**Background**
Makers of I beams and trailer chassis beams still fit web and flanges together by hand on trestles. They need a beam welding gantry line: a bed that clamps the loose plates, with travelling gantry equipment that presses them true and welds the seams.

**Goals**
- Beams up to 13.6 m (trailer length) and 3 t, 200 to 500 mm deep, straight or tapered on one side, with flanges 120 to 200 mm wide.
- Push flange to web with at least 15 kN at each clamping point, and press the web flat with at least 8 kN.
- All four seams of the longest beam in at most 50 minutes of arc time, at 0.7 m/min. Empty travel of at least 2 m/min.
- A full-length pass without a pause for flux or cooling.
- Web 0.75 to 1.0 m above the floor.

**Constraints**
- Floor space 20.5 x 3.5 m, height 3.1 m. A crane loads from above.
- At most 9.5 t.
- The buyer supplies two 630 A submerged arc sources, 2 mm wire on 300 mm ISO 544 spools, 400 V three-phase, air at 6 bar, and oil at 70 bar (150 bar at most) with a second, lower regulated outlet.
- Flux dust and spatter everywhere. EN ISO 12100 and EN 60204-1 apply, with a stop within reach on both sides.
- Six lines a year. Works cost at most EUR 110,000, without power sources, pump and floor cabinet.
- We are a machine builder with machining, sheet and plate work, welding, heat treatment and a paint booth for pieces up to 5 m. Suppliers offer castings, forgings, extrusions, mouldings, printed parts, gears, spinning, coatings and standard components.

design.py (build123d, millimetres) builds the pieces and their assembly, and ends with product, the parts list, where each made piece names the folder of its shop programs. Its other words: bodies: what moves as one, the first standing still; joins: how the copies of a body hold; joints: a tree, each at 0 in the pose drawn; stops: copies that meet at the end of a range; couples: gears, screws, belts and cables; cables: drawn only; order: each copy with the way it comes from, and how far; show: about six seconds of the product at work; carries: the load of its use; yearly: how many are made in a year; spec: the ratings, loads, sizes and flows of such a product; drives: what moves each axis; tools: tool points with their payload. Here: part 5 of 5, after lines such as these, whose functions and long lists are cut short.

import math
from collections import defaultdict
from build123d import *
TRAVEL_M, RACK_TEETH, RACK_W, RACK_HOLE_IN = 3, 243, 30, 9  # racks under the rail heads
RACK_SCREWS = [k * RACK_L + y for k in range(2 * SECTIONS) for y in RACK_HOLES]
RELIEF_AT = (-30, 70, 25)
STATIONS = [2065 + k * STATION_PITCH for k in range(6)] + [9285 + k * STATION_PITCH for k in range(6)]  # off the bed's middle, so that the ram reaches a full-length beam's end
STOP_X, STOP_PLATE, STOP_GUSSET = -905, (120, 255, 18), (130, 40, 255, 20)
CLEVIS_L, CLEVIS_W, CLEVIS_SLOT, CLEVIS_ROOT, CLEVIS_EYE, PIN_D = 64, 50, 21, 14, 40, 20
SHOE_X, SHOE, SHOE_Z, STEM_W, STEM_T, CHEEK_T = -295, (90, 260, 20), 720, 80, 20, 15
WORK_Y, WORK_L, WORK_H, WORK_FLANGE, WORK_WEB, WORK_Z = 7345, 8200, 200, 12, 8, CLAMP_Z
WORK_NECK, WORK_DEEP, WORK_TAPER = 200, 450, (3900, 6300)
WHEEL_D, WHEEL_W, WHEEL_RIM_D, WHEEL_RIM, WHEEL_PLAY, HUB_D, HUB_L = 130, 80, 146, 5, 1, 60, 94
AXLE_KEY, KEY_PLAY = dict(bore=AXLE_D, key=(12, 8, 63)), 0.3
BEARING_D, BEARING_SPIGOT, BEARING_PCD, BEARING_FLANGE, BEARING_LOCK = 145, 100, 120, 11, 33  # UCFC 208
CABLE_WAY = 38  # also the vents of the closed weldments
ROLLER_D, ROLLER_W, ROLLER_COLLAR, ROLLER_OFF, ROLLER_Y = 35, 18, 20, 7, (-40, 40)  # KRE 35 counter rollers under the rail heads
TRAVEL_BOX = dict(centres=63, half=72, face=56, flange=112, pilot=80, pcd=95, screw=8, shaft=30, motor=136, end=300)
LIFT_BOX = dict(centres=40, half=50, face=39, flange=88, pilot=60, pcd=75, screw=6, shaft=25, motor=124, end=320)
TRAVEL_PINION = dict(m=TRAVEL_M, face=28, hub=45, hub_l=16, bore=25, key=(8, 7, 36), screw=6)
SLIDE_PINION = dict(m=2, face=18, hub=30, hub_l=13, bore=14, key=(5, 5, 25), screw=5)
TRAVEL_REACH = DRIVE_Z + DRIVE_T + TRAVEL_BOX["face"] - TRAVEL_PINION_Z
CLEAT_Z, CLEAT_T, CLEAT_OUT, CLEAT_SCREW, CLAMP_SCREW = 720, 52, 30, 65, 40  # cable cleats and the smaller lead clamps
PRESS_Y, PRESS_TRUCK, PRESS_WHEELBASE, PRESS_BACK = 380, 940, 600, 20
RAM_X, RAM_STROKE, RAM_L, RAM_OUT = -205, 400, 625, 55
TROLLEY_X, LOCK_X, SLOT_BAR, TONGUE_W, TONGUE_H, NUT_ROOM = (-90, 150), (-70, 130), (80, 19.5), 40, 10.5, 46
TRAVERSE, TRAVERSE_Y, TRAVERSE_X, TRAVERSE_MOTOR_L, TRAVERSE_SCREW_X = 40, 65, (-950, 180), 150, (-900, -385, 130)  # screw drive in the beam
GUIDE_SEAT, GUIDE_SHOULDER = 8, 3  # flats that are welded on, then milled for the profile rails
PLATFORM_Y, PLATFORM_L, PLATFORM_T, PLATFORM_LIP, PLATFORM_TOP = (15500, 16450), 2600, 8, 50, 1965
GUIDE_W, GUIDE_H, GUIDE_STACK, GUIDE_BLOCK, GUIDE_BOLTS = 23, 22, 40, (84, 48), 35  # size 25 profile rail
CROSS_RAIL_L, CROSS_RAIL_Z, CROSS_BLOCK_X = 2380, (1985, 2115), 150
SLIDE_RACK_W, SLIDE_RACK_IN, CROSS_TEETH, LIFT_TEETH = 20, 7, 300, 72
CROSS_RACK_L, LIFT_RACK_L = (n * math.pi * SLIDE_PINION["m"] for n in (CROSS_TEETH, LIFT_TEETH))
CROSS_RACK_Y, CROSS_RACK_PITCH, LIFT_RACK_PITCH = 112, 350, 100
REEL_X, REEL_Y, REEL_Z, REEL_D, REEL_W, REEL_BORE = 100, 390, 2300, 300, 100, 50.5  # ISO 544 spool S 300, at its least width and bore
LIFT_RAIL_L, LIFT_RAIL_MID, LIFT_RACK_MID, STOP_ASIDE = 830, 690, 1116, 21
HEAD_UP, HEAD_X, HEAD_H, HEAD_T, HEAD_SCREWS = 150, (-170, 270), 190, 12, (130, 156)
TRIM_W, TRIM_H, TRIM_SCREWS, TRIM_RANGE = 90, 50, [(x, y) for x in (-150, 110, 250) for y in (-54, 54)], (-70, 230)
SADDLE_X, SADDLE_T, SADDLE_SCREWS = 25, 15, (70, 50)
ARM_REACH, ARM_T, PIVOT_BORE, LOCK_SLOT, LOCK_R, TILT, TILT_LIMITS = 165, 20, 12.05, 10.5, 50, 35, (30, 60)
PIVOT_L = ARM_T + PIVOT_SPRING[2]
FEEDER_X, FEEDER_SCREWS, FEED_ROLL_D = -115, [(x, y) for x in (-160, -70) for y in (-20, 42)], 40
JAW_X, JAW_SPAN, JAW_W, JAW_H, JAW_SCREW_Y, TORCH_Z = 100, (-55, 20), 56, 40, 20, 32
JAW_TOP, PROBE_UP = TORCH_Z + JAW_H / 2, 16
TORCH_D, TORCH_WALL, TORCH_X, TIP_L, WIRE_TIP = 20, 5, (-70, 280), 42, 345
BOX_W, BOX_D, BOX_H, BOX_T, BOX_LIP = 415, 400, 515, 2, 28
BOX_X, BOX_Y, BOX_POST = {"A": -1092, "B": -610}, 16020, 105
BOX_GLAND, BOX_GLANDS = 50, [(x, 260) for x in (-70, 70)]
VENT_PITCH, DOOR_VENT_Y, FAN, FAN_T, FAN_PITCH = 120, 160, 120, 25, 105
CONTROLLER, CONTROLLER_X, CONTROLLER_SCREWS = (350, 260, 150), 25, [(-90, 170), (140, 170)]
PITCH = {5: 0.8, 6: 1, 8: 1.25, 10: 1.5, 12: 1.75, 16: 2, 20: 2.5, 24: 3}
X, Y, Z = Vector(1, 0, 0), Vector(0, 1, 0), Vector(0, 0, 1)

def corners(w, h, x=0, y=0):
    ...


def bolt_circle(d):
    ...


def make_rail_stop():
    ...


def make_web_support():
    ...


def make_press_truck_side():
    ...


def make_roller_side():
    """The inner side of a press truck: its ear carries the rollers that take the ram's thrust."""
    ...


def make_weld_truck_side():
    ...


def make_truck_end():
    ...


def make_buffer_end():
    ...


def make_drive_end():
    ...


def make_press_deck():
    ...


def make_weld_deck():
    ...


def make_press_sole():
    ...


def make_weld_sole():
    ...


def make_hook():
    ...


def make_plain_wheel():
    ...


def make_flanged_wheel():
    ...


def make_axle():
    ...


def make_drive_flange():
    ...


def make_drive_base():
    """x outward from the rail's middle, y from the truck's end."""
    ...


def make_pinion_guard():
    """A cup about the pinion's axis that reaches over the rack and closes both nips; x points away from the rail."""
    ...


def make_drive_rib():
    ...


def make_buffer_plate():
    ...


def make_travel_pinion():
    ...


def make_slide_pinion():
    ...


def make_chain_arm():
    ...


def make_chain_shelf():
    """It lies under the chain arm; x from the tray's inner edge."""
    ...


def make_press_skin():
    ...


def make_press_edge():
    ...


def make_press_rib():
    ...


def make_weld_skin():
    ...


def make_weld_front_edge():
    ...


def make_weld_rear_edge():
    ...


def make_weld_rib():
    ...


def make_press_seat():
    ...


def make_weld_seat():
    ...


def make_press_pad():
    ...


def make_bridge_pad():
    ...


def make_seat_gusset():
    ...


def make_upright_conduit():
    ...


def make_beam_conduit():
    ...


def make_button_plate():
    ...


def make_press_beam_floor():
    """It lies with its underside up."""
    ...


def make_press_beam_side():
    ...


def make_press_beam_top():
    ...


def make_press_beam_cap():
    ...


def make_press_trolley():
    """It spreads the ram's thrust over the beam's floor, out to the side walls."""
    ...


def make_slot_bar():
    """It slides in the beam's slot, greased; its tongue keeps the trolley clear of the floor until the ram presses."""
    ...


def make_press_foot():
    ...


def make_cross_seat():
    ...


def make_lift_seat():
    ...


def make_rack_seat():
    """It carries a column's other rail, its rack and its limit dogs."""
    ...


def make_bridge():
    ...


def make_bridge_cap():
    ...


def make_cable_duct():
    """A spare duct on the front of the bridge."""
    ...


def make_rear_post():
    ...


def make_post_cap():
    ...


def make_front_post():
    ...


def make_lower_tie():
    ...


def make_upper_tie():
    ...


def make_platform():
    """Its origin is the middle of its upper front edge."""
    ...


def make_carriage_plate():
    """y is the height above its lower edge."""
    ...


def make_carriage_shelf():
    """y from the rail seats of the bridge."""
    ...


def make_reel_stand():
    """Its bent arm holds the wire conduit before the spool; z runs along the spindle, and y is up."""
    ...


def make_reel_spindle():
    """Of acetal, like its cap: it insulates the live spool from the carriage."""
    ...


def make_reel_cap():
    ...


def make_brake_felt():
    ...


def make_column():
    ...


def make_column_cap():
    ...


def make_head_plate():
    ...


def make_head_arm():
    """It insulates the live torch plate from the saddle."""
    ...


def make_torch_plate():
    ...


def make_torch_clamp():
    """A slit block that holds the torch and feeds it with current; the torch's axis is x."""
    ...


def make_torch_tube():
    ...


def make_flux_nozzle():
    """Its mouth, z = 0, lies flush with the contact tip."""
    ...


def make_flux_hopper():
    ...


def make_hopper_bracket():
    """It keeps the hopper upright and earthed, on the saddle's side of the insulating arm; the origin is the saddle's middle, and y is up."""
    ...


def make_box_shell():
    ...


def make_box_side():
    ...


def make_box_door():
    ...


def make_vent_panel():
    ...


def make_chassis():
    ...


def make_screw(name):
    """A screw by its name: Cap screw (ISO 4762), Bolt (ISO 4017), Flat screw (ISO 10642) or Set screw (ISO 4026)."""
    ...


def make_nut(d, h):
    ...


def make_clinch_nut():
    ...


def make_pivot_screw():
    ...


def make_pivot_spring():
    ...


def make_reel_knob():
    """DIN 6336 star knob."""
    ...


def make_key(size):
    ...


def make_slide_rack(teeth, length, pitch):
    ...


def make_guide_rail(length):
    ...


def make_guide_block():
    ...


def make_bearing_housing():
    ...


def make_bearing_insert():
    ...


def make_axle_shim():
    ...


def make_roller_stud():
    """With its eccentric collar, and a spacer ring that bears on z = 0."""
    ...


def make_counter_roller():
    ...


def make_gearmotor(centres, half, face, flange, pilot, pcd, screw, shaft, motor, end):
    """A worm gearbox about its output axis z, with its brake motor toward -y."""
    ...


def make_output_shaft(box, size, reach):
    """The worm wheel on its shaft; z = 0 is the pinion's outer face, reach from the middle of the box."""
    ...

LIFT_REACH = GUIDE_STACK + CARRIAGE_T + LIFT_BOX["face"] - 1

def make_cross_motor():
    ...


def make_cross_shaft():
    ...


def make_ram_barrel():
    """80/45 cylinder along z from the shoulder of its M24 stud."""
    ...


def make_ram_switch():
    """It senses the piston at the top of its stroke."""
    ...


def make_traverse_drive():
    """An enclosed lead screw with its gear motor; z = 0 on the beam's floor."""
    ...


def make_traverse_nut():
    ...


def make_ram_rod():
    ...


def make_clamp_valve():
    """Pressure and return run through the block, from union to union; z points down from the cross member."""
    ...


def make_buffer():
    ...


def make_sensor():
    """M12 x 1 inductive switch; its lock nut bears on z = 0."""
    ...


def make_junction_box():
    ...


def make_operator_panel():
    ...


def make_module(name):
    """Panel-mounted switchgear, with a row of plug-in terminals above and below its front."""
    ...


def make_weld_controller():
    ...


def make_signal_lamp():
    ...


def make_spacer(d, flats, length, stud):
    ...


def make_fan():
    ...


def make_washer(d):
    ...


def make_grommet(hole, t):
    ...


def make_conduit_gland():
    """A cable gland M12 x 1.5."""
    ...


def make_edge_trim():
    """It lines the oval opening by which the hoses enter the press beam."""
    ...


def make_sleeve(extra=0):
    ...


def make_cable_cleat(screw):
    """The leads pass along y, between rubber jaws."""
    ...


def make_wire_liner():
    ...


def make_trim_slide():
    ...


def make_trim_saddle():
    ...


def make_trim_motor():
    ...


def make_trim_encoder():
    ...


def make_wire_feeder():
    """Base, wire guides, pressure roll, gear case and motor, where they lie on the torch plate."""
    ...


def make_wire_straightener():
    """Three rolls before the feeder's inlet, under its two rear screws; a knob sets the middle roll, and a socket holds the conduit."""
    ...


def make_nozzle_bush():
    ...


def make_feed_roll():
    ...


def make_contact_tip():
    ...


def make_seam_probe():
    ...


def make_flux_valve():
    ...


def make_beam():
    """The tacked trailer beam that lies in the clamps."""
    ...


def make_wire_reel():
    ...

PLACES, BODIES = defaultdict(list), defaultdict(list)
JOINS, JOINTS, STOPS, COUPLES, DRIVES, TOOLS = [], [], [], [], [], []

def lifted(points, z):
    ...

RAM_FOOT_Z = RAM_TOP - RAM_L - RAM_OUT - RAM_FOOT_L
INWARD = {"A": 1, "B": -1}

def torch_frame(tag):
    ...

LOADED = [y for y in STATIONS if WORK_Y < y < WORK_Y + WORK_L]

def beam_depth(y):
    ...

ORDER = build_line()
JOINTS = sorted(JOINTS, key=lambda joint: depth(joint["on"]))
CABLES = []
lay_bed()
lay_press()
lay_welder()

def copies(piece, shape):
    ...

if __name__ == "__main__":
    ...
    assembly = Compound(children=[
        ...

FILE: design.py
        *copies("Clamp valve", make_clamp_valve()),  # Clamp valve
        *copies("Cap screw M6x50", make_screw("Cap screw M6x50")),  # Cap screw M6x50
        *copies("Web support", make_web_support()),  # Web support
        *copies("Beam", make_beam()),  # Beam
        *copies("Press truck side", make_press_truck_side()),  # Press truck side
        *copies("Roller side", make_roller_side()),  # Roller side
        *copies("Roller stud", make_roller_stud()),  # Roller stud
        *copies("Counter roller", make_counter_roller()),  # Counter roller
        *copies("Roller nut", make_nut(16, 8)),  # Roller nut
        *copies("Hook", make_hook()),  # Hook
        *copies("Drive end", make_drive_end()),  # Drive end
        *copies("Truck end", make_truck_end()),  # Truck end
        *copies("Press deck", make_press_deck()),  # Press deck
        *copies("Flanged wheel", make_flanged_wheel()),  # Flanged wheel
        *copies("Axle", make_axle()),  # Axle
        *copies("Axle key", make_key(AXLE_KEY)),  # Axle key
        *copies("Axle shim", make_axle_shim()),  # Axle shim
        *copies("Bearing housing", make_bearing_housing()),  # Bearing housing
        *copies("Bearing insert", make_bearing_insert()),  # Bearing insert
        *copies("Washer M12", make_washer(12)),  # Washer M12
        *copies("Cap screw M12x25", make_screw("Cap screw M12x25")),  # Cap screw M12x25
        *copies("Set screw M6x8", make_screw("Set screw M6x8")),  # Set screw M6x8
        *copies("Weld truck side", make_weld_truck_side()),  # Weld truck side
        *copies("Buffer end", make_buffer_end()),  # Buffer end
        *copies("Weld deck", make_weld_deck()),  # Weld deck
        *copies("Buffer", make_buffer()),  # Buffer
        *copies("Rail stop", make_rail_stop()),  # Rail stop
        *copies("Bolt M16x35", make_screw("Bolt M16x35")),  # Bolt M16x35
        *copies("Chain arm", make_chain_arm()),  # Chain arm
        *copies("Chain shelf", make_chain_shelf()),  # Chain shelf
        *copies("Plain wheel", make_plain_wheel()),  # Plain wheel
        *copies("Press sole", make_press_sole()),  # Press sole
        *copies("Press skin", make_press_skin()),  # Press skin
        *copies("Press rib", make_press_rib()),  # Press rib
        *copies("Press edge", make_press_edge()),  # Press edge
        *copies("Press seat", make_press_seat()),  # Press seat
        *copies("Seat gusset", make_seat_gusset()),  # Seat gusset
        *copies("Upright conduit", make_upright_conduit()),  # Upright conduit
        *copies("Beam conduit", make_beam_conduit()),  # Beam conduit
        *copies("Button plate", make_button_plate()),  # Button plate
        *copies("Operator panel", make_operator_panel()),  # Operator panel
        *copies("Cap screw M12x35", make_screw("Cap screw M12x35")),  # Cap screw M12x35
        *copies("Junction box", make_junction_box()),  # Junction box
        *copies("Sensor", make_sensor()),  # Sensor
        *copies("Cable cleat", make_cable_cleat(CLEAT_SCREW)),  # Cable cleat
        *copies("Lead clamp", make_cable_cleat(CLAMP_SCREW)),  # Lead clamp
        *copies("Cap screw M6x60", make_screw("Cap screw M6x60")),  # Cap screw M6x60
        *copies("Press beam floor", make_press_beam_floor()),  # Press beam floor
        *copies("Press beam side", make_press_beam_side()),  # Press beam side
        *copies("Press beam top", make_press_beam_top()),  # Press beam top
        *copies("Press beam cap", make_press_beam_cap()),  # Press beam cap
        *copies("Press pad", make_press_pad()),  # Press pad
        *copies("Flat screw M12x35", make_screw("Flat screw M12x35")),  # Flat screw M12x35
        *copies("Slot bar", make_slot_bar()),  # Slot bar
        *copies("Traverse drive", make_traverse_drive()),  # Traverse drive
        *copies("Traverse nut", make_traverse_nut()),  # Traverse nut
        *copies("Edge trim", make_edge_trim()),  # Edge trim
        *copies("Press trolley", make_press_trolley()),  # Press trolley
        *copies("Ram barrel", make_ram_barrel()),  # Ram barrel
        *copies("Ram rod", make_ram_rod()),  # Ram rod
        *copies("Ram switch", make_ram_switch()),  # Ram switch
        *copies("Nut M24", make_nut(24, 21.5)),  # Nut M24
        *copies("Press foot", make_press_foot()),  # Press foot
        *copies("Bolt M12x40", make_screw("Bolt M12x40")),  # Bolt M12x40
        *copies("Bolt M12x55", make_screw("Bolt M12x55")),  # Bolt M12x55
        *copies("Weld sole", make_weld_sole()),  # Weld sole
        *copies("Weld skin", make_weld_skin()),  # Weld skin
        *copies("Weld rib", make_weld_rib()),  # Weld rib
        *copies("Weld front edge", make_weld_front_edge()),  # Weld front edge
        *copies("Weld rear edge", make_weld_rear_edge()),  # Weld rear edge
        *copies("Weld seat", make_weld_seat()),  # Weld seat
        *copies("Rear post", make_rear_post()),  # Rear post
        *copies("Post cap", make_post_cap()),  # Post cap
        *copies("Front post", make_front_post()),  # Front post
        *copies("Lower tie", make_lower_tie()),  # Lower tie
        *copies("Upper tie", make_upper_tie()),  # Upper tie
        *copies("Bridge", make_bridge()),  # Bridge
        *copies("Bridge cap", make_bridge_cap()),  # Bridge cap
        *copies("Bridge pad", make_bridge_pad()),  # Bridge pad
        *copies("Cross seat", make_cross_seat()),  # Cross seat
        *copies("Platform", make_platform()),  # Platform
        *copies("Platform grommet", make_grommet(CABLE_WAY, PLATFORM_T)),  # Platform grommet
        *copies("Bolt M10x20", make_screw("Bolt M10x20")),  # Bolt M10x20
        *copies("Cross rail", make_guide_rail(CROSS_RAIL_L)),  # Cross rail
        *copies("Cap screw M6x20", make_screw("Cap screw M6x20")),  # Cap screw M6x20
        *copies("Sleeve", make_sleeve()),  # Sleeve
        *copies("Long sleeve", make_sleeve(GUIDE_SEAT)),  # Long sleeve
        *copies("Cap screw M8x20", make_screw("Cap screw M8x20")),  # Cap screw M8x20
        *copies("Cable duct", make_cable_duct()),  # Cable duct
        *copies("Cap screw M5x10", make_screw("Cap screw M5x10")),  # Cap screw M5x10
        *copies("Cross rack", make_slide_rack(CROSS_TEETH, CROSS_RACK_L, CROSS_RACK_PITCH)),  # Cross rack
        *copies("Cap screw M5x20", make_screw("Cap screw M5x20")),  # Cap screw M5x20
        *copies("Drive base", make_drive_base()),  # Drive base

        *copies("Drive flange", make_drive_flange()),  # Drive flange
        *copies("Drive rib", make_drive_rib()),  # Drive rib
        *copies("Buffer plate", make_buffer_plate()),  # Buffer plate
        *copies("Press gearmotor", make_gearmotor(**TRAVEL_BOX)),  # Press gearmotor
        *copies("Press output shaft", make_output_shaft(TRAVEL_BOX, TRAVEL_PINION, TRAVEL_REACH)),  # Press output shaft
        *copies("Cap screw M8x30", make_screw("Cap screw M8x30")),  # Cap screw M8x30
        *copies("Travel key", make_key(TRAVEL_PINION)),  # Travel key
        *copies("Travel pinion", make_travel_pinion()),  # Travel pinion
        *copies("Pinion guard", make_pinion_guard()),  # Pinion guard
        *copies("Washer M10", make_washer(10)),  # Washer M10
        *copies("Weld gearmotor", make_gearmotor(**TRAVEL_BOX)),  # Weld gearmotor
        *copies("Weld output shaft", make_output_shaft(TRAVEL_BOX, TRAVEL_PINION, TRAVEL_REACH)),  # Weld output shaft
        *copies("Gap sensor", make_sensor()),  # Gap sensor
        *copies("Guide block", make_guide_block()),  # Guide block
        *copies("Carriage plate", make_carriage_plate()),  # Carriage plate
        *copies("Carriage shelf", make_carriage_shelf()),  # Carriage shelf
        *copies("Reel stand", make_reel_stand()),  # Reel stand
        *copies("Cap screw M8x25", make_screw("Cap screw M8x25")),  # Cap screw M8x25
        *copies("Lift gearmotor", make_gearmotor(**LIFT_BOX)),  # Lift gearmotor
        *copies("Lift output shaft", make_output_shaft(LIFT_BOX, SLIDE_PINION, LIFT_REACH)),  # Lift output shaft
        *copies("Bolt M6x30", make_screw("Bolt M6x30")),  # Bolt M6x30
        *copies("Lift rack", make_slide_rack(LIFT_TEETH, LIFT_RACK_L, LIFT_RACK_PITCH)),  # Lift rack
        *copies("Slide key", make_key(SLIDE_PINION)),  # Slide key
        *copies("Slide pinion", make_slide_pinion()),  # Slide pinion
        *copies("Set screw M5x8", make_screw("Set screw M5x8")),  # Set screw M5x8
        *copies("Column", make_column()),  # Column
        *copies("Column cap", make_column_cap()),  # Column cap
        *copies("Lift seat", make_lift_seat()),  # Lift seat
        *copies("Rack seat", make_rack_seat()),  # Rack seat
        *copies("Lift rail", make_guide_rail(LIFT_RAIL_L)),  # Lift rail
        *copies("Cap screw M6x25", make_screw("Cap screw M6x25")),  # Cap screw M6x25
        *copies("Cross gearmotor", make_cross_motor()),  # Cross gearmotor
        *copies("Cross output shaft", make_cross_shaft()),  # Cross output shaft
        *copies("Conduit gland", make_conduit_gland()),  # Conduit gland
        *copies("Reel spindle", make_reel_spindle()),  # Reel spindle
        *copies("Bolt M12x35", make_screw("Bolt M12x35")),  # Bolt M12x35
        *copies("Wire reel", make_wire_reel()),  # Wire reel
        *copies("Brake felt", make_brake_felt()),  # Brake felt
        *copies("Reel cap", make_reel_cap()),  # Reel cap
        *copies("Reel knob", make_reel_knob()),  # Reel knob
        *copies("Head plate", make_head_plate()),  # Head plate
        *copies("Trim slide", make_trim_slide()),  # Trim slide
        *copies("Trim saddle", make_trim_saddle()),  # Trim saddle
        *copies("Trim motor", make_trim_motor()),  # Trim motor
        *copies("Trim encoder", make_trim_encoder()),  # Trim encoder
        *copies("Torch plate", make_torch_plate()),  # Torch plate
        *copies("Wire feeder", make_wire_feeder()),  # Wire feeder
        *copies("Feed roll", make_feed_roll()),  # Feed roll
        *copies("Wire straightener", make_wire_straightener()),  # Wire straightener
        *copies("Torch clamp", make_torch_clamp()),  # Torch clamp
        *copies("Torch tube", make_torch_tube()),  # Torch tube
        *copies("Cap screw M6x35", make_screw("Cap screw M6x35")),  # Cap screw M6x35
        *copies("Seam probe", make_seam_probe()),  # Seam probe
        *copies("Cap screw M6x70", make_screw("Cap screw M6x70")),  # Cap screw M6x70
        *copies("Wire liner", make_wire_liner()),  # Wire liner
        *copies("Contact tip", make_contact_tip()),  # Contact tip
        *copies("Nozzle bush", make_nozzle_bush()),  # Nozzle bush
        *copies("Flux nozzle", make_flux_nozzle()),  # Flux nozzle
        *copies("Head arm", make_head_arm()),  # Head arm
        *copies("Pivot screw", make_pivot_screw()),  # Pivot screw
        *copies("Pivot spring", make_pivot_spring()),  # Pivot spring
        *copies("Bolt M10x35", make_screw("Bolt M10x35")),  # Bolt M10x35
        *copies("Washer M6", make_washer(6)),  # Washer M6
        *copies("Cap screw M6x30", make_screw("Cap screw M6x30")),  # Cap screw M6x30
        *copies("Hopper bracket", make_hopper_bracket()),  # Hopper bracket
        *copies("Flux hopper", make_flux_hopper()),  # Flux hopper
        *copies("Flux valve", make_flux_valve()),  # Flux valve
        *copies("Thin nut", make_nut(20, 10)),  # Thin nut
        *copies("Box post", make_spacer(8, 24, BOX_POST, 10)),  # Box post
        *copies("Box shell", make_box_shell()),  # Box shell
        *copies("Clinch nut", make_clinch_nut()),  # Clinch nut
        *copies("Box side", make_box_side()),  # Box side
        *copies("Box grommet", make_grommet(BOX_GLAND, BOX_T)),  # Box grommet
        *copies("Weld controller", make_weld_controller()),  # Weld controller
        *copies("Signal lamp", make_signal_lamp()),  # Signal lamp
        *copies("Vent panel", make_vent_panel()),  # Vent panel
        *copies("Chassis", make_chassis()),  # Chassis
        *copies("Inverter", make_module("Inverter")),  # Inverter
        *copies("Servo drive", make_module("Servo drive")),  # Servo drive
        *copies("Power supply", make_module("Power supply")),  # Power supply
        *copies("PLC", make_module("PLC")),  # PLC
        *copies("Bolt M8x20", make_screw("Bolt M8x20")),  # Bolt M8x20
        *copies("Box door", make_box_door()),  # Box door
        *copies("Fan", make_fan()),  # Fan
        *copies("Safety relay", make_module("Safety relay")),  # Safety relay
        *copies("Circuit breaker", make_module("Circuit breaker")),  # Circuit breaker
        *copies("Contactor", make_module("Contactor")),  # Contactor
    ])

RED, BLACK, YELLOW, PALE, GREY = "#dc1a10 paint", "#1d1f1c paint", "#eef23c paint", "#c4c9d6 paint", "#a9a9a3 paint"
S235, S355, DC01, C45, CRMO, ALU = "mild steel S235", "structural steel S355", "steel DC01", "steel C45", "alloy steel 42CrMo4", "aluminium 6061-T6"
MADE = {
    (S235, RED): ["Foot", "Leg", "Tray leg", "Corner leg", "Tray corner leg", "Limit cam", "Girder flange", "Girder web", "Rack flange", "Splice plate", "Rail stop", "End panel", "End tie",
                  "Stop plate", "Stop gusset", "Stem cheek", "Anchor plate", "Anchor gusset", "Press truck side", "Truck end", "Drive end",
                  "Press deck", "Weld deck", "Press sole", "Weld sole", "Press skin", "Press edge", "Press rib", "Weld skin", "Weld front edge",
                  "Weld rear edge", "Weld rib", "Press seat", "Weld seat", "Press pad", "Bridge pad", "Seat gusset", "Press beam floor",
                  "Press beam side", "Press beam top", "Press beam cap", "Bridge", "Bridge cap", "Rear post", "Post cap", "Front post",
                  "Lower tie", "Upper tie", "Platform", "Column", "Column cap", "Chain arm", "Chain shelf", "Roller side", "Cord eye", "Cord post", "Switch pad",
                  "Upright conduit", "Beam conduit", "Button plate", "Cross seat", "Lift seat", "Rack seat"],
    (S355, RED): ["Rail web", "Rail head", "Guide strip", "Slide block", "Anchor block", "Slide plate", "Clevis", "Hook", "Press trolley"],
    (S235, BLACK): ["Cross member", "Member end", "Chain tray", "Weld truck side", "Buffer end", "Tray bearer", "Post bearer", "Rest boss"],
    (S235, "blackened steel"): ["Flange rest"],
    (S235, "steel"): ["Return pad"],
    (S355, BLACK): ["Shoe", "Shoe stem"],
    (S235, PALE): ["Drive base", "Drive flange", "Drive rib", "Buffer plate", "Carriage shelf", "Reel stand", "Hopper bracket"],
    (S235, "zinc steel"): ["Chassis"],
    (DC01, BLACK): ["Side panel"],
    (DC01, YELLOW): ["Box shell", "Box side", "Box door"],
    (DC01, "#55705c paint"): ["Vent panel"],
    (C45, "zinc steel"): ["Wear plate"],
    (C45, "steel"): ["Axle"],
    (C45, "blackened steel"): ["Web support", "Press foot", "Slot bar"],
    (CRMO, "steel"): ["Plain wheel", "Flanged wheel", "Travel pinion", "Slide pinion"],
    (ALU, "aluminium"): ["Carriage plate", "Head plate", "Torch plate"],
    ("aluminium 6063-T6", "aluminium"): ["Cable duct"],
    ("aluminium 3003-H14", "aluminium"): ["Flux hopper"],
    ("phenolic laminate", "#2a2220 plastic"): ["Head arm"],
    ("brass C360", "brass"): ["Torch clamp", "Flux nozzle"],
    ("copper", "copper"): ["Torch tube", "Contact plate"],
    ("phosphor bronze", "bronze"): ["Gib"],
    ("acetal (POM)", "white plastic"): ["Reel spindle", "Reel cap"],
    ("PA12", "#dc1a10 plastic"): ["Pinion guard"],
    ("felt", "grey felt"): ["Brake felt"],
}
PIECES = {name: {"folder": name.lower().replace(" ", "_"), "material": material, "finish": finish} for (material, finish), names in MADE.items() for name in names}
PIECES["Beam"] = {"bought": "tacked trailer chassis beam", "material": S355, "finish": GREY, "prop": True}
STANDARDS = {"Cap screw": "ISO4762", "Bolt": "ISO4017", "Flat screw": "ISO10642", "Set screw": "ISO4026"}
PIECES.update({name: {"bought": name.replace(kind, standard)} for name in PLACES for kind, standard in STANDARDS.items() if name.startswith(kind)})
for name in ("Bolt M16x70", "Bolt M16x35", "Bolt M8x25", "Flat screw M12x35", "Cap screw M12x35", "Cap screw M5x12"):
    PIECES[name]["finish"] = RED
PIECES["Cap screw M12x25"]["finish"] = "blackened steel"


def threads(d, points, into, depth, male=False, pitch=None):
    return [{"male": male, "d": d, "pitch": pitch or PITCH[d], "from": list(p), "to": list(Vector(p) + into * depth)} for p in points]


def buy(sold_as, *parts):
    """Each part: its name, finish, grams and, if it has any, threads."""
    for name, finish, grams, *tapped in parts:
        PIECES[name] = {"bought": sold_as, "finish": finish, "grams": grams, **({"threads": tapped[0]} if tapped else {})}


def flange_threads(box):
    return [t for s in (-1, 1) for t in threads(box["screw"], lifted(bolt_circle(box["pcd"]), s * box["face"]), Z * -s, 2 * box["screw"] + 2)]


def spacer_threads(d, length, stud):
    return threads(d, ZERO, -Z, stud, True) + threads(d, [(0, 0, length)], -Z, 2.5 * d)


ZERO = [(0, 0, 0)]
PIECES.update({f"Nut M{d}": {"bought": f"ISO4032 M{d}"} for d in (6, 16, 24)})
PIECES["Roller nut"] = {"bought": "ISO4035 M16x1.5", "finish": RED}
PIECES["Thin nut"] = {"bought": "ISO4035 M20x1.5"}
buy("shoulder screw ISO 7379 20 x 50, M16, 12.9", ("Clevis screw", RED, 230, threads(16, [(0, 0, -CLEVIS_W)], -Z, 22, True)))
buy("wedge-locking washer 13 x 19.5", ("Washer M12", "zinc steel", 3))
buy("steel spacer sleeve 8.4 x 18 x 12", ("Sleeve", "zinc steel", 19))
buy("steel spacer sleeve 8.4 x 18 x 20", ("Long sleeve", "zinc steel", 31))
buy("cable cleat 116 x 32, polyamide with rubber jaws", ("Cable cleat", "black plastic", 200))
buy("cable cleat 66 x 32, polyamide with rubber jaws", ("Lead clamp", "light grey plastic", 130))
buy("energy chain, polyamide, 100 x 35 inside, R 200, 9.6 m, with end brackets and strain relief", ("Weld chain end", "black plastic", 120))
buy("energy chain, polyamide, 50 x 35 inside, R 200, 9.1 m, with end brackets and strain relief", ("Press chain end", "black plastic", 90))
buy("energy chain, polyamide, 100 x 35 inside, R 90, 0.9 m, with end brackets and strain relief", ("Carriage chain end", "black plastic", 120))
buy("aluminium guide trough with two lanes and glide bars, in 2 m lengths", ("Chain trough", "aluminium", 76000))
buy("eccentric cam follower bearing KRE 35 PP, with spacer ring", ("Roller stud", RED, 110, threads(16, [(0, 0, -9)], -Z, 17, True, 1.5)), ("Counter roller", "blackened steel", 80))
buy("cartridge relief valve M20 x 1.5, 40 l/min, sealed at 30 bar", ("Relief valve", "zinc steel", 170, threads(20, ZERO, -Z, 20, True, 1.5)))
buy("lead screw actuator, rodless, Tr 12 x 3, 1020 stroke, gear motor 24 V 60 W with encoder and limit switches",
    ("Traverse drive", "aluminium", 4200, threads(8, [(x, TRAVERSE_Y, 0) for x in TRAVERSE_SCREW_X], Z, 13)),
    ("Traverse nut", "steel", 400, threads(12, [(0, 0, SLOT_BAR[1])], Z, 15)))
buy("rope-pull emergency stop switch IP65, two channels, with 18 m of cord", ("Cord switch", RED, 600))
buy("operator panel 24 V IP65, with touch screen, start, reset and emergency stop buttons", ("Operator panel", "grey plastic", 1200))
buy("star knob DIN 6336 63, plastic, with stud M12 x 35", ("Reel knob", "black plastic", 90, threads(12, ZERO, -Z, 35, True)))
buy("five disc springs DIN 2093 C 25 in series, 8 free", ("Pivot spring", "blackened steel", 10))
buy("ceramic insulating bush 20 x 36 x 24", ("Nozzle bush", "white ceramic", 50))
buy("parallel key DIN 6885 A 12 x 8 x 63", ("Axle key", "steel", 45))
buy("copper cable lug, narrow palm, 240 mm2, hole 10.5, with insulating sleeve", ("Cable lug", "copper", 150))
buy("earth ring lug DIN 46234, 6 mm2, hole 5.3, tinned copper", ("Earth lug", "tin", 2))
buy("toothed lock washer DIN 6798 A 5.3", ("Toothed washer", "zinc steel", 0.3))
buy("steel spiral liner for 2 mm wire", ("Wire liner", "steel", 130))
PIECES["Clinch nut"] = {"bought": "CLINCH M5"}
PIECES["Conduit gland"] = {"bought": "GLAND M12"}
buy("large washer ISO 7093, 6.4 x 18", ("Washer M6", "zinc steel", 3))
buy("large washer ISO 7093, 8.4 x 24", ("Washer M8", RED, 6))
buy("large washer ISO 7093, 10.5 x 30", ("Washer M10", "zinc steel", 12))
buy("fan 120 x 120 x 25, 24 V 5 W, metal frame", ("Fan", "black paint", 300, threads(5, lifted(corners(FAN_PITCH, FAN_PITCH), FAN_T), -Z, FAN_T)))
buy("rack set, module 3, 30 x 30, C45, tapped: eight matched lengths of 243 teeth",
    ("Travel rack", RED, 115000, threads(8, [(RACK_HOLE_IN, y, 0) for y in RACK_SCREWS], Z, 20)))
buy("rack, module 2, 20 x 20, 300 teeth, C45, counterbored", ("Cross rack", "steel", 5250))
buy("rack, module 2, 20 x 20, 72 teeth, C45, counterbored", ("Lift rack", "steel", 1250))
buy("shoulder screw ISO 7379 12 x 25, M10", ("Pivot screw", "blackened steel", 45, threads(10, [(0, 0, -PIVOT_L)], -Z, 16, True)))
buy("parallel key DIN 6885 A 8 x 7 x 36", ("Travel key", "steel", 15))
buy("parallel key DIN 6885 A 5 x 5 x 25", ("Slide key", "steel", 5))
buy("profile guide rail, size 25, hardened, 2380 long", ("Cross rail", "steel", 7700))
buy("profile guide rail, size 25, hardened, 830 long", ("Lift rail", "steel", 2700))
buy("sealed ball guide block HGH25CA", ("Guide block", "steel", 510, threads(6, lifted(corners(GUIDE_BOLTS, GUIDE_BOLTS), GUIDE_STACK), -Z, 8)))
buy("shim washers DIN 988 40 x 50, a pack of 5 mm", ("Axle shim", "steel", 28))
buy("flange ball bearing unit UCFC 208", ("Bearing housing", "#8d9088 paint", 1400), ("Bearing insert", "steel", 600, threads(6, [(26.5, 0, BEARING_LOCK)], -X, 6.5)))
for kind, ratio in (("Press", 50), ("Weld", 100)):
    buy(f"worm gear motor size 63, {ratio}:1, 400 V 0.37 kW, with brake and encoder",
        (f"{kind} gearmotor", PALE, 13000, flange_threads(TRAVEL_BOX)), (f"{kind} output shaft", "steel", 2900))
buy("worm gear motor size 40, 100:1, 400 V 0.18 kW, with brake and encoder", ("Lift gearmotor", "#2850d8 paint", 7200, flange_threads(LIFT_BOX)), ("Lift output shaft", "steel", 1000))
buy("planetary servo gear motor 60 mm, 160:1, 24 V 60 W, with brake and encoder", ("Cross gearmotor", "aluminium", 2300), ("Cross output shaft", "steel", 300))
buy("hydraulic cylinder 63/35 x 500, 160 bar, with eyes", ("Clamp barrel", BLACK, 10500), ("Clamp rod", "chrome", 5900))
buy("hydraulic cylinder 80/45 x 400, 160 bar, with check valve and 24 V end position sensor", ("Ram barrel", BLACK, 12000, threads(24, ZERO, -Z, 34, True)),
    ("Ram rod", "blackened steel", 9000, threads(16, [(0, 0, RAM_L + RAM_OUT)], Z, 20, True)), ("Ram switch", "blackened steel", 40))
buy("valve block with 24 V solenoid valve, pilot-operated checks and pipe unions", ("Clamp valve", BLACK, 3400))
buy("rubber buffer 50 x 40 with M10 stud", ("Buffer", "black rubber", 120, threads(10, ZERO, -Z, 10, True)))
buy("inductive proximity sensor M12 x 1, 24 V, 8 mm range, with lock nut", ("Sensor", "nickel", 30, threads(12, ZERO, -Z, 34, True, 1)))
buy("photoelectric proximity sensor M12 x 1, 24 V, 300 mm range, with lock nut", ("Gap sensor", "nickel", 30, threads(12, ZERO, -Z, 34, True, 1)))
buy("junction box IP65 with glands and emergency stop button", ("Junction box", "grey plastic", 900))
buy("mains inlet and terminal box IP65, 400 V 16 A, with isolator, circuit breaker, 24 V and welding sockets", ("Supply box", "grey paint", 4000))
buy("hydraulic manifold with four quick couplings, 210 bar", ("Oil manifold", "zinc steel", 7000, threads(20, [RELIEF_AT], X, 25, pitch=1.5)))
buy("frequency inverter 400 V 0.55 kW with brake output and safe torque off", ("Inverter", "dark grey plastic", 1200))
buy("two-axis servo drive 24 V 2 x 6 A", ("Servo drive", "black plastic", 700))
buy("power supply 400 V to 24 V 20 A with fuses", ("Power supply", "aluminium", 1500))
buy("PLC 24 V with encoder and analogue modules", ("PLC", "dark grey plastic", 800))
buy("two-channel safety relay 24 V, with a remote input and output module of the PLC", ("Safety relay", "yellow plastic", 600))
buy("pair of safety contactors 400 V 12 A, coils 24 V", ("Contactor", "dark grey plastic", 900))
buy("two three-pole circuit breakers 400 V, 10 A and 4 A, with busbar", ("Circuit breaker", "light grey plastic", 750))
buy("submerged arc process controller 24 V, with four-quadrant feed motor drive 10 A, valve output, arc voltage input and source interface",
    ("Weld controller", "#c2bfbd paint", 6800, threads(6, [(x - CONTROLLER_X, y, 0) for x, y in CONTROLLER_SCREWS], Z, 12)))
buy("LED signal lamp 24 V 2 W on a stem", ("Signal lamp", "grey plastic", 120, threads(20, ZERO, -Z, 16, True, 1.5)))
buy("hexagon spacer post M8 x 105, male and female", ("Box post", "zinc steel", 400, spacer_threads(8, BOX_POST, 10)))
for name, hole, wall in (("Box grommet", BOX_GLAND, BOX_T), ("Platform grommet", CABLE_WAY, PLATFORM_T)):
    PIECES[name] = {"bought": f"rubber grommet {hole} x {wall}", "material": "rubber", "finish": "black rubber"}
PIECES["Edge trim"] = {"bought": "rubber edge trim for 10 mm plate", "material": "rubber", "finish": "black rubber"}
buy("ball screw servo slide, 300 stroke, 24 V 60 W, with encoder and brake", ("Trim slide", "#14241c paint", 3000),
    ("Trim saddle", "aluminium", 700, threads(6, lifted(corners(*SADDLE_SCREWS, SADDLE_X), HEAD_T + TRIM_H + SADDLE_T), -Z, 12)),
    ("Trim motor", "#b81414 paint", 2000), ("Trim encoder", "#6f8a3c paint", 700))
buy("wire feed motor 24 V 90 W with encoder, both insulated from its live feed plate", ("Wire feeder", "aluminium", 3200), ("Feed roll", "steel", 170))
buy("three-roll straightener for 2 mm wire, with push-in conduit socket", ("Wire straightener", "steel", 230))
buy("contact tip M12 for 2 mm wire", ("Contact tip", "copper", 70, threads(12, ZERO, -Z, 14, True)))
buy("tactile seam tracking sensor 24 V, on an insulating foot", ("Seam probe", "#a82458 paint", 300))
buy("flux solenoid valve 24 V 8 W", ("Flux valve", "dark grey paint", 350, threads(20, ZERO, Z, 20, True, 1.5)))
buy("spool of welding wire, 300 mm, 15 kg", ("Wire reel", "copper", 15700))


def closing(y):
    """The stroke at which a shoe meets the beam."""
    return math.floor(SHOE_X - STOP_X - beam_depth(y + SHOE[0] / 2))


def travel(kind, way):
    """A gantry's move, with its wheels rolling."""
    wheels = {f"{kind} wheel": WHEEL_D, **({"counter roller": ROLLER_D} if kind == "press" else {})}
    return {f"{kind} travel": way, **{name: round(360 * way / (math.pi * d)) for start, d in wheels.items() for name in BODIES if name.startswith(start)}}


WELD_TILT, SEAM_GAP = 45, 3


def wire_tip(tag):
    """Where a wire ends at the welding angle, with all slides at zero."""
    return (torch_frame(tag) * Rot(0, 0, TILT - WELD_TILT) * Pos(WIRE_TIP, 0, TORCH_Z)).position


def on_seams(y, trim):
    """Head A's probe in the shaped flange's corner at y, and head B in the straight flange's."""
    shaped, straight = STOP_X + beam_depth(y) - WORK_FLANGE - SEAM_GAP, STOP_X + WORK_FLANGE + SEAM_GAP
    a, b, lead, reach = wire_tip("A"), wire_tip("B"), JAW_TOP + PROBE_UP - TORCH_Z, TRIM_RANGE[1] - 10
    return {**travel("weld", round(y + lead - a.Y)), "trim A": trim, "cross A": round(shaped - trim - a.X), "trim B": reach, "cross B": round(straight + reach - b.X)}


def feeding(turns):
    return {name: round(360 * turns * share) for tag in INWARD for name, share in ((f"wire feed {tag}", 1), (f"reel {tag}", FEED_ROLL_D / REEL_D))}


HEADS_UP = {f"lift {tag}": 200 for tag in INWARD}
HEADS_DOWN = {f"lift {tag}": round(WORK_Z + WORK_WEB / 2 + SEAM_GAP - wire_tip(tag).Z) for tag in INWARD}
SHOW = [
    {"move": {**HEADS_UP, **{f"clamp {k + 1}": closing(y) for k, y in enumerate(STATIONS)}}, "seconds": 0.8},
    {"move": {f"tilt {tag}": WELD_TILT - TILT for tag in INWARD}, "seconds": 0.3},  # set by hand while the line stands
    {"move": {**travel("press", LOADED[0] - PRESS_Y), "press trolley": STOP_X + WORK_NECK / 2 - RAM_X, **on_seams(WORK_Y + WORK_L - 10, 130)}, "seconds": 1.4},
    {"move": {"hold-down": RAM_FOOT_Z - WORK_Z - WORK_WEB / 2, **HEADS_DOWN}, "seconds": 0.6},
    {"move": {"hold-down": 0, **on_seams(WORK_Y + WORK_TAPER[1], 130), **feeding(2)}, "seconds": 1, "steady": True},
    {"move": {**travel("press", 5000), **on_seams(WORK_Y + WORK_TAPER[0], 20), **feeding(4)}, "seconds": 1.3, "steady": True},
    {"move": {**travel("press", 500), **on_seams(WORK_Y - 400, 20), **feeding(8)}, "seconds": 2.3, "steady": True},
    {"move": {**HEADS_UP, **{f"clamp {k + 1}": 0 for k in range(len(STATIONS))}}, "seconds": 0.8},
]

product = {
    "name": "Beam welding gantry line",
    "yearly": 6,
    "pieces": PIECES,
    "bodies": BODIES,
    # Set screws, clevis nuts, press foot and the screws of drives, gibs and guides go in with thread locker
    "joins": JOINS,
    "joints": JOINTS,
    "stops": STOPS,
    "couples": COUPLES,
    "drives": DRIVES,
    "tools": TOOLS,
    # Supply rails, from the floor cabinet and power sources through the supply box, and from the pump through the oil manifold:
    #   400 V 3~ 16 A: weld chain > junction box > circuit breakers in box A, and from them
    #     4 A, never switched > the power supply in each box (0.9 A each)
    #     10 A > contactors in box B > four inverters (1.9 A each)
    #   400 V 3~ 3 A from the cabinet's press inverter, with brake cores: press chain > junction box > both press gearmotors (1.1 A each)
    #   24 V 20 A from the power supply in each box, live through a stop: PLC and operator panel or safety relay, servo drive, weld controller, fan
    #   24 V 20 A from the cabinet: clamp valves, traverse drive, press sensors
    #   welding, 2 x 630 A at 44 V, each on 240 mm2 out and back (about 750 A without a pause): weld chain > carriage chains > lugs on the torch clamps
    #     > arcs > beam > copper contact plates > bare milled faces of the stops > welded bed > bare return pad > two return lugs
    #   oil, 150 bar at most: G1/2 couplings > pressure and return pipes > clamp valves > cylinders
    #   oil from the pump's hold-down valve: G1/4 couplings > relief valve, 30 bar, to the return > press chain > hold-down
    #   flux: 10 kg in each hopper, for 16 m of seam > valve > hose > nozzle, by its weight; filled between passes
    #   earth: a core of every 400 V cable, to a lug on bare metal on the bed, on each gantry and on each chassis
    # Loads, each with its driver or input and its cable:
    #   weld travel gearmotors with brakes and encoders: first inverter of boxes A (left) and B (right), hybrid cables down the uprights' conduits
    #   lift gearmotors with brakes and encoders (0.7 A): second inverter of each box, hybrid cable in the carriage chain
    #   cross gearmotors and trim slides with brakes and encoders (5 A peak): servo drive, carriage chain
    #   wire feeders (4 A, 6.7 A peak) with their encoders, flux valves and arc voltage leads: weld controller, carriage chain
    #   welding power sources: weld controllers, a 14-core cable each through the weld chain; the PLC starts and sets both controllers
    #   seam probes, limit sensors and operator panel: PLC inputs, sensor cables; signal lamps: PLC outputs
    #   traverse drive (2.5 A, 4 A peak): reversing driver in the cabinet, press control cable
    #   ram switch: cabinet input, press control cable; press travel and traverse run only while it reports the ram up
    #   the PLC keeps torch B off the left upright, by the two encoders: cross B less trim B stays above -420 mm
    #   the gap sensor on the press gantry, set to 50 mm between the buffers, stops both gantries before they meet
    #   stop buttons on both sides of both gantries and the cords along both sides of the bed, in series on two channels: safety relay,
    #     which drops the contactors, the enables of all drives, the clamp valves, the arcs and the pump
    "cables": CABLES,
    "order": ORDER,
    "show": SHOW,
    "carries": [{"on": [f"Wear plate-{k + 1}" for k in range(len(STATIONS))], "newtons": 30000}],  # a 3 t beam on its supports
    "spec": {"grams": 8300000},
}
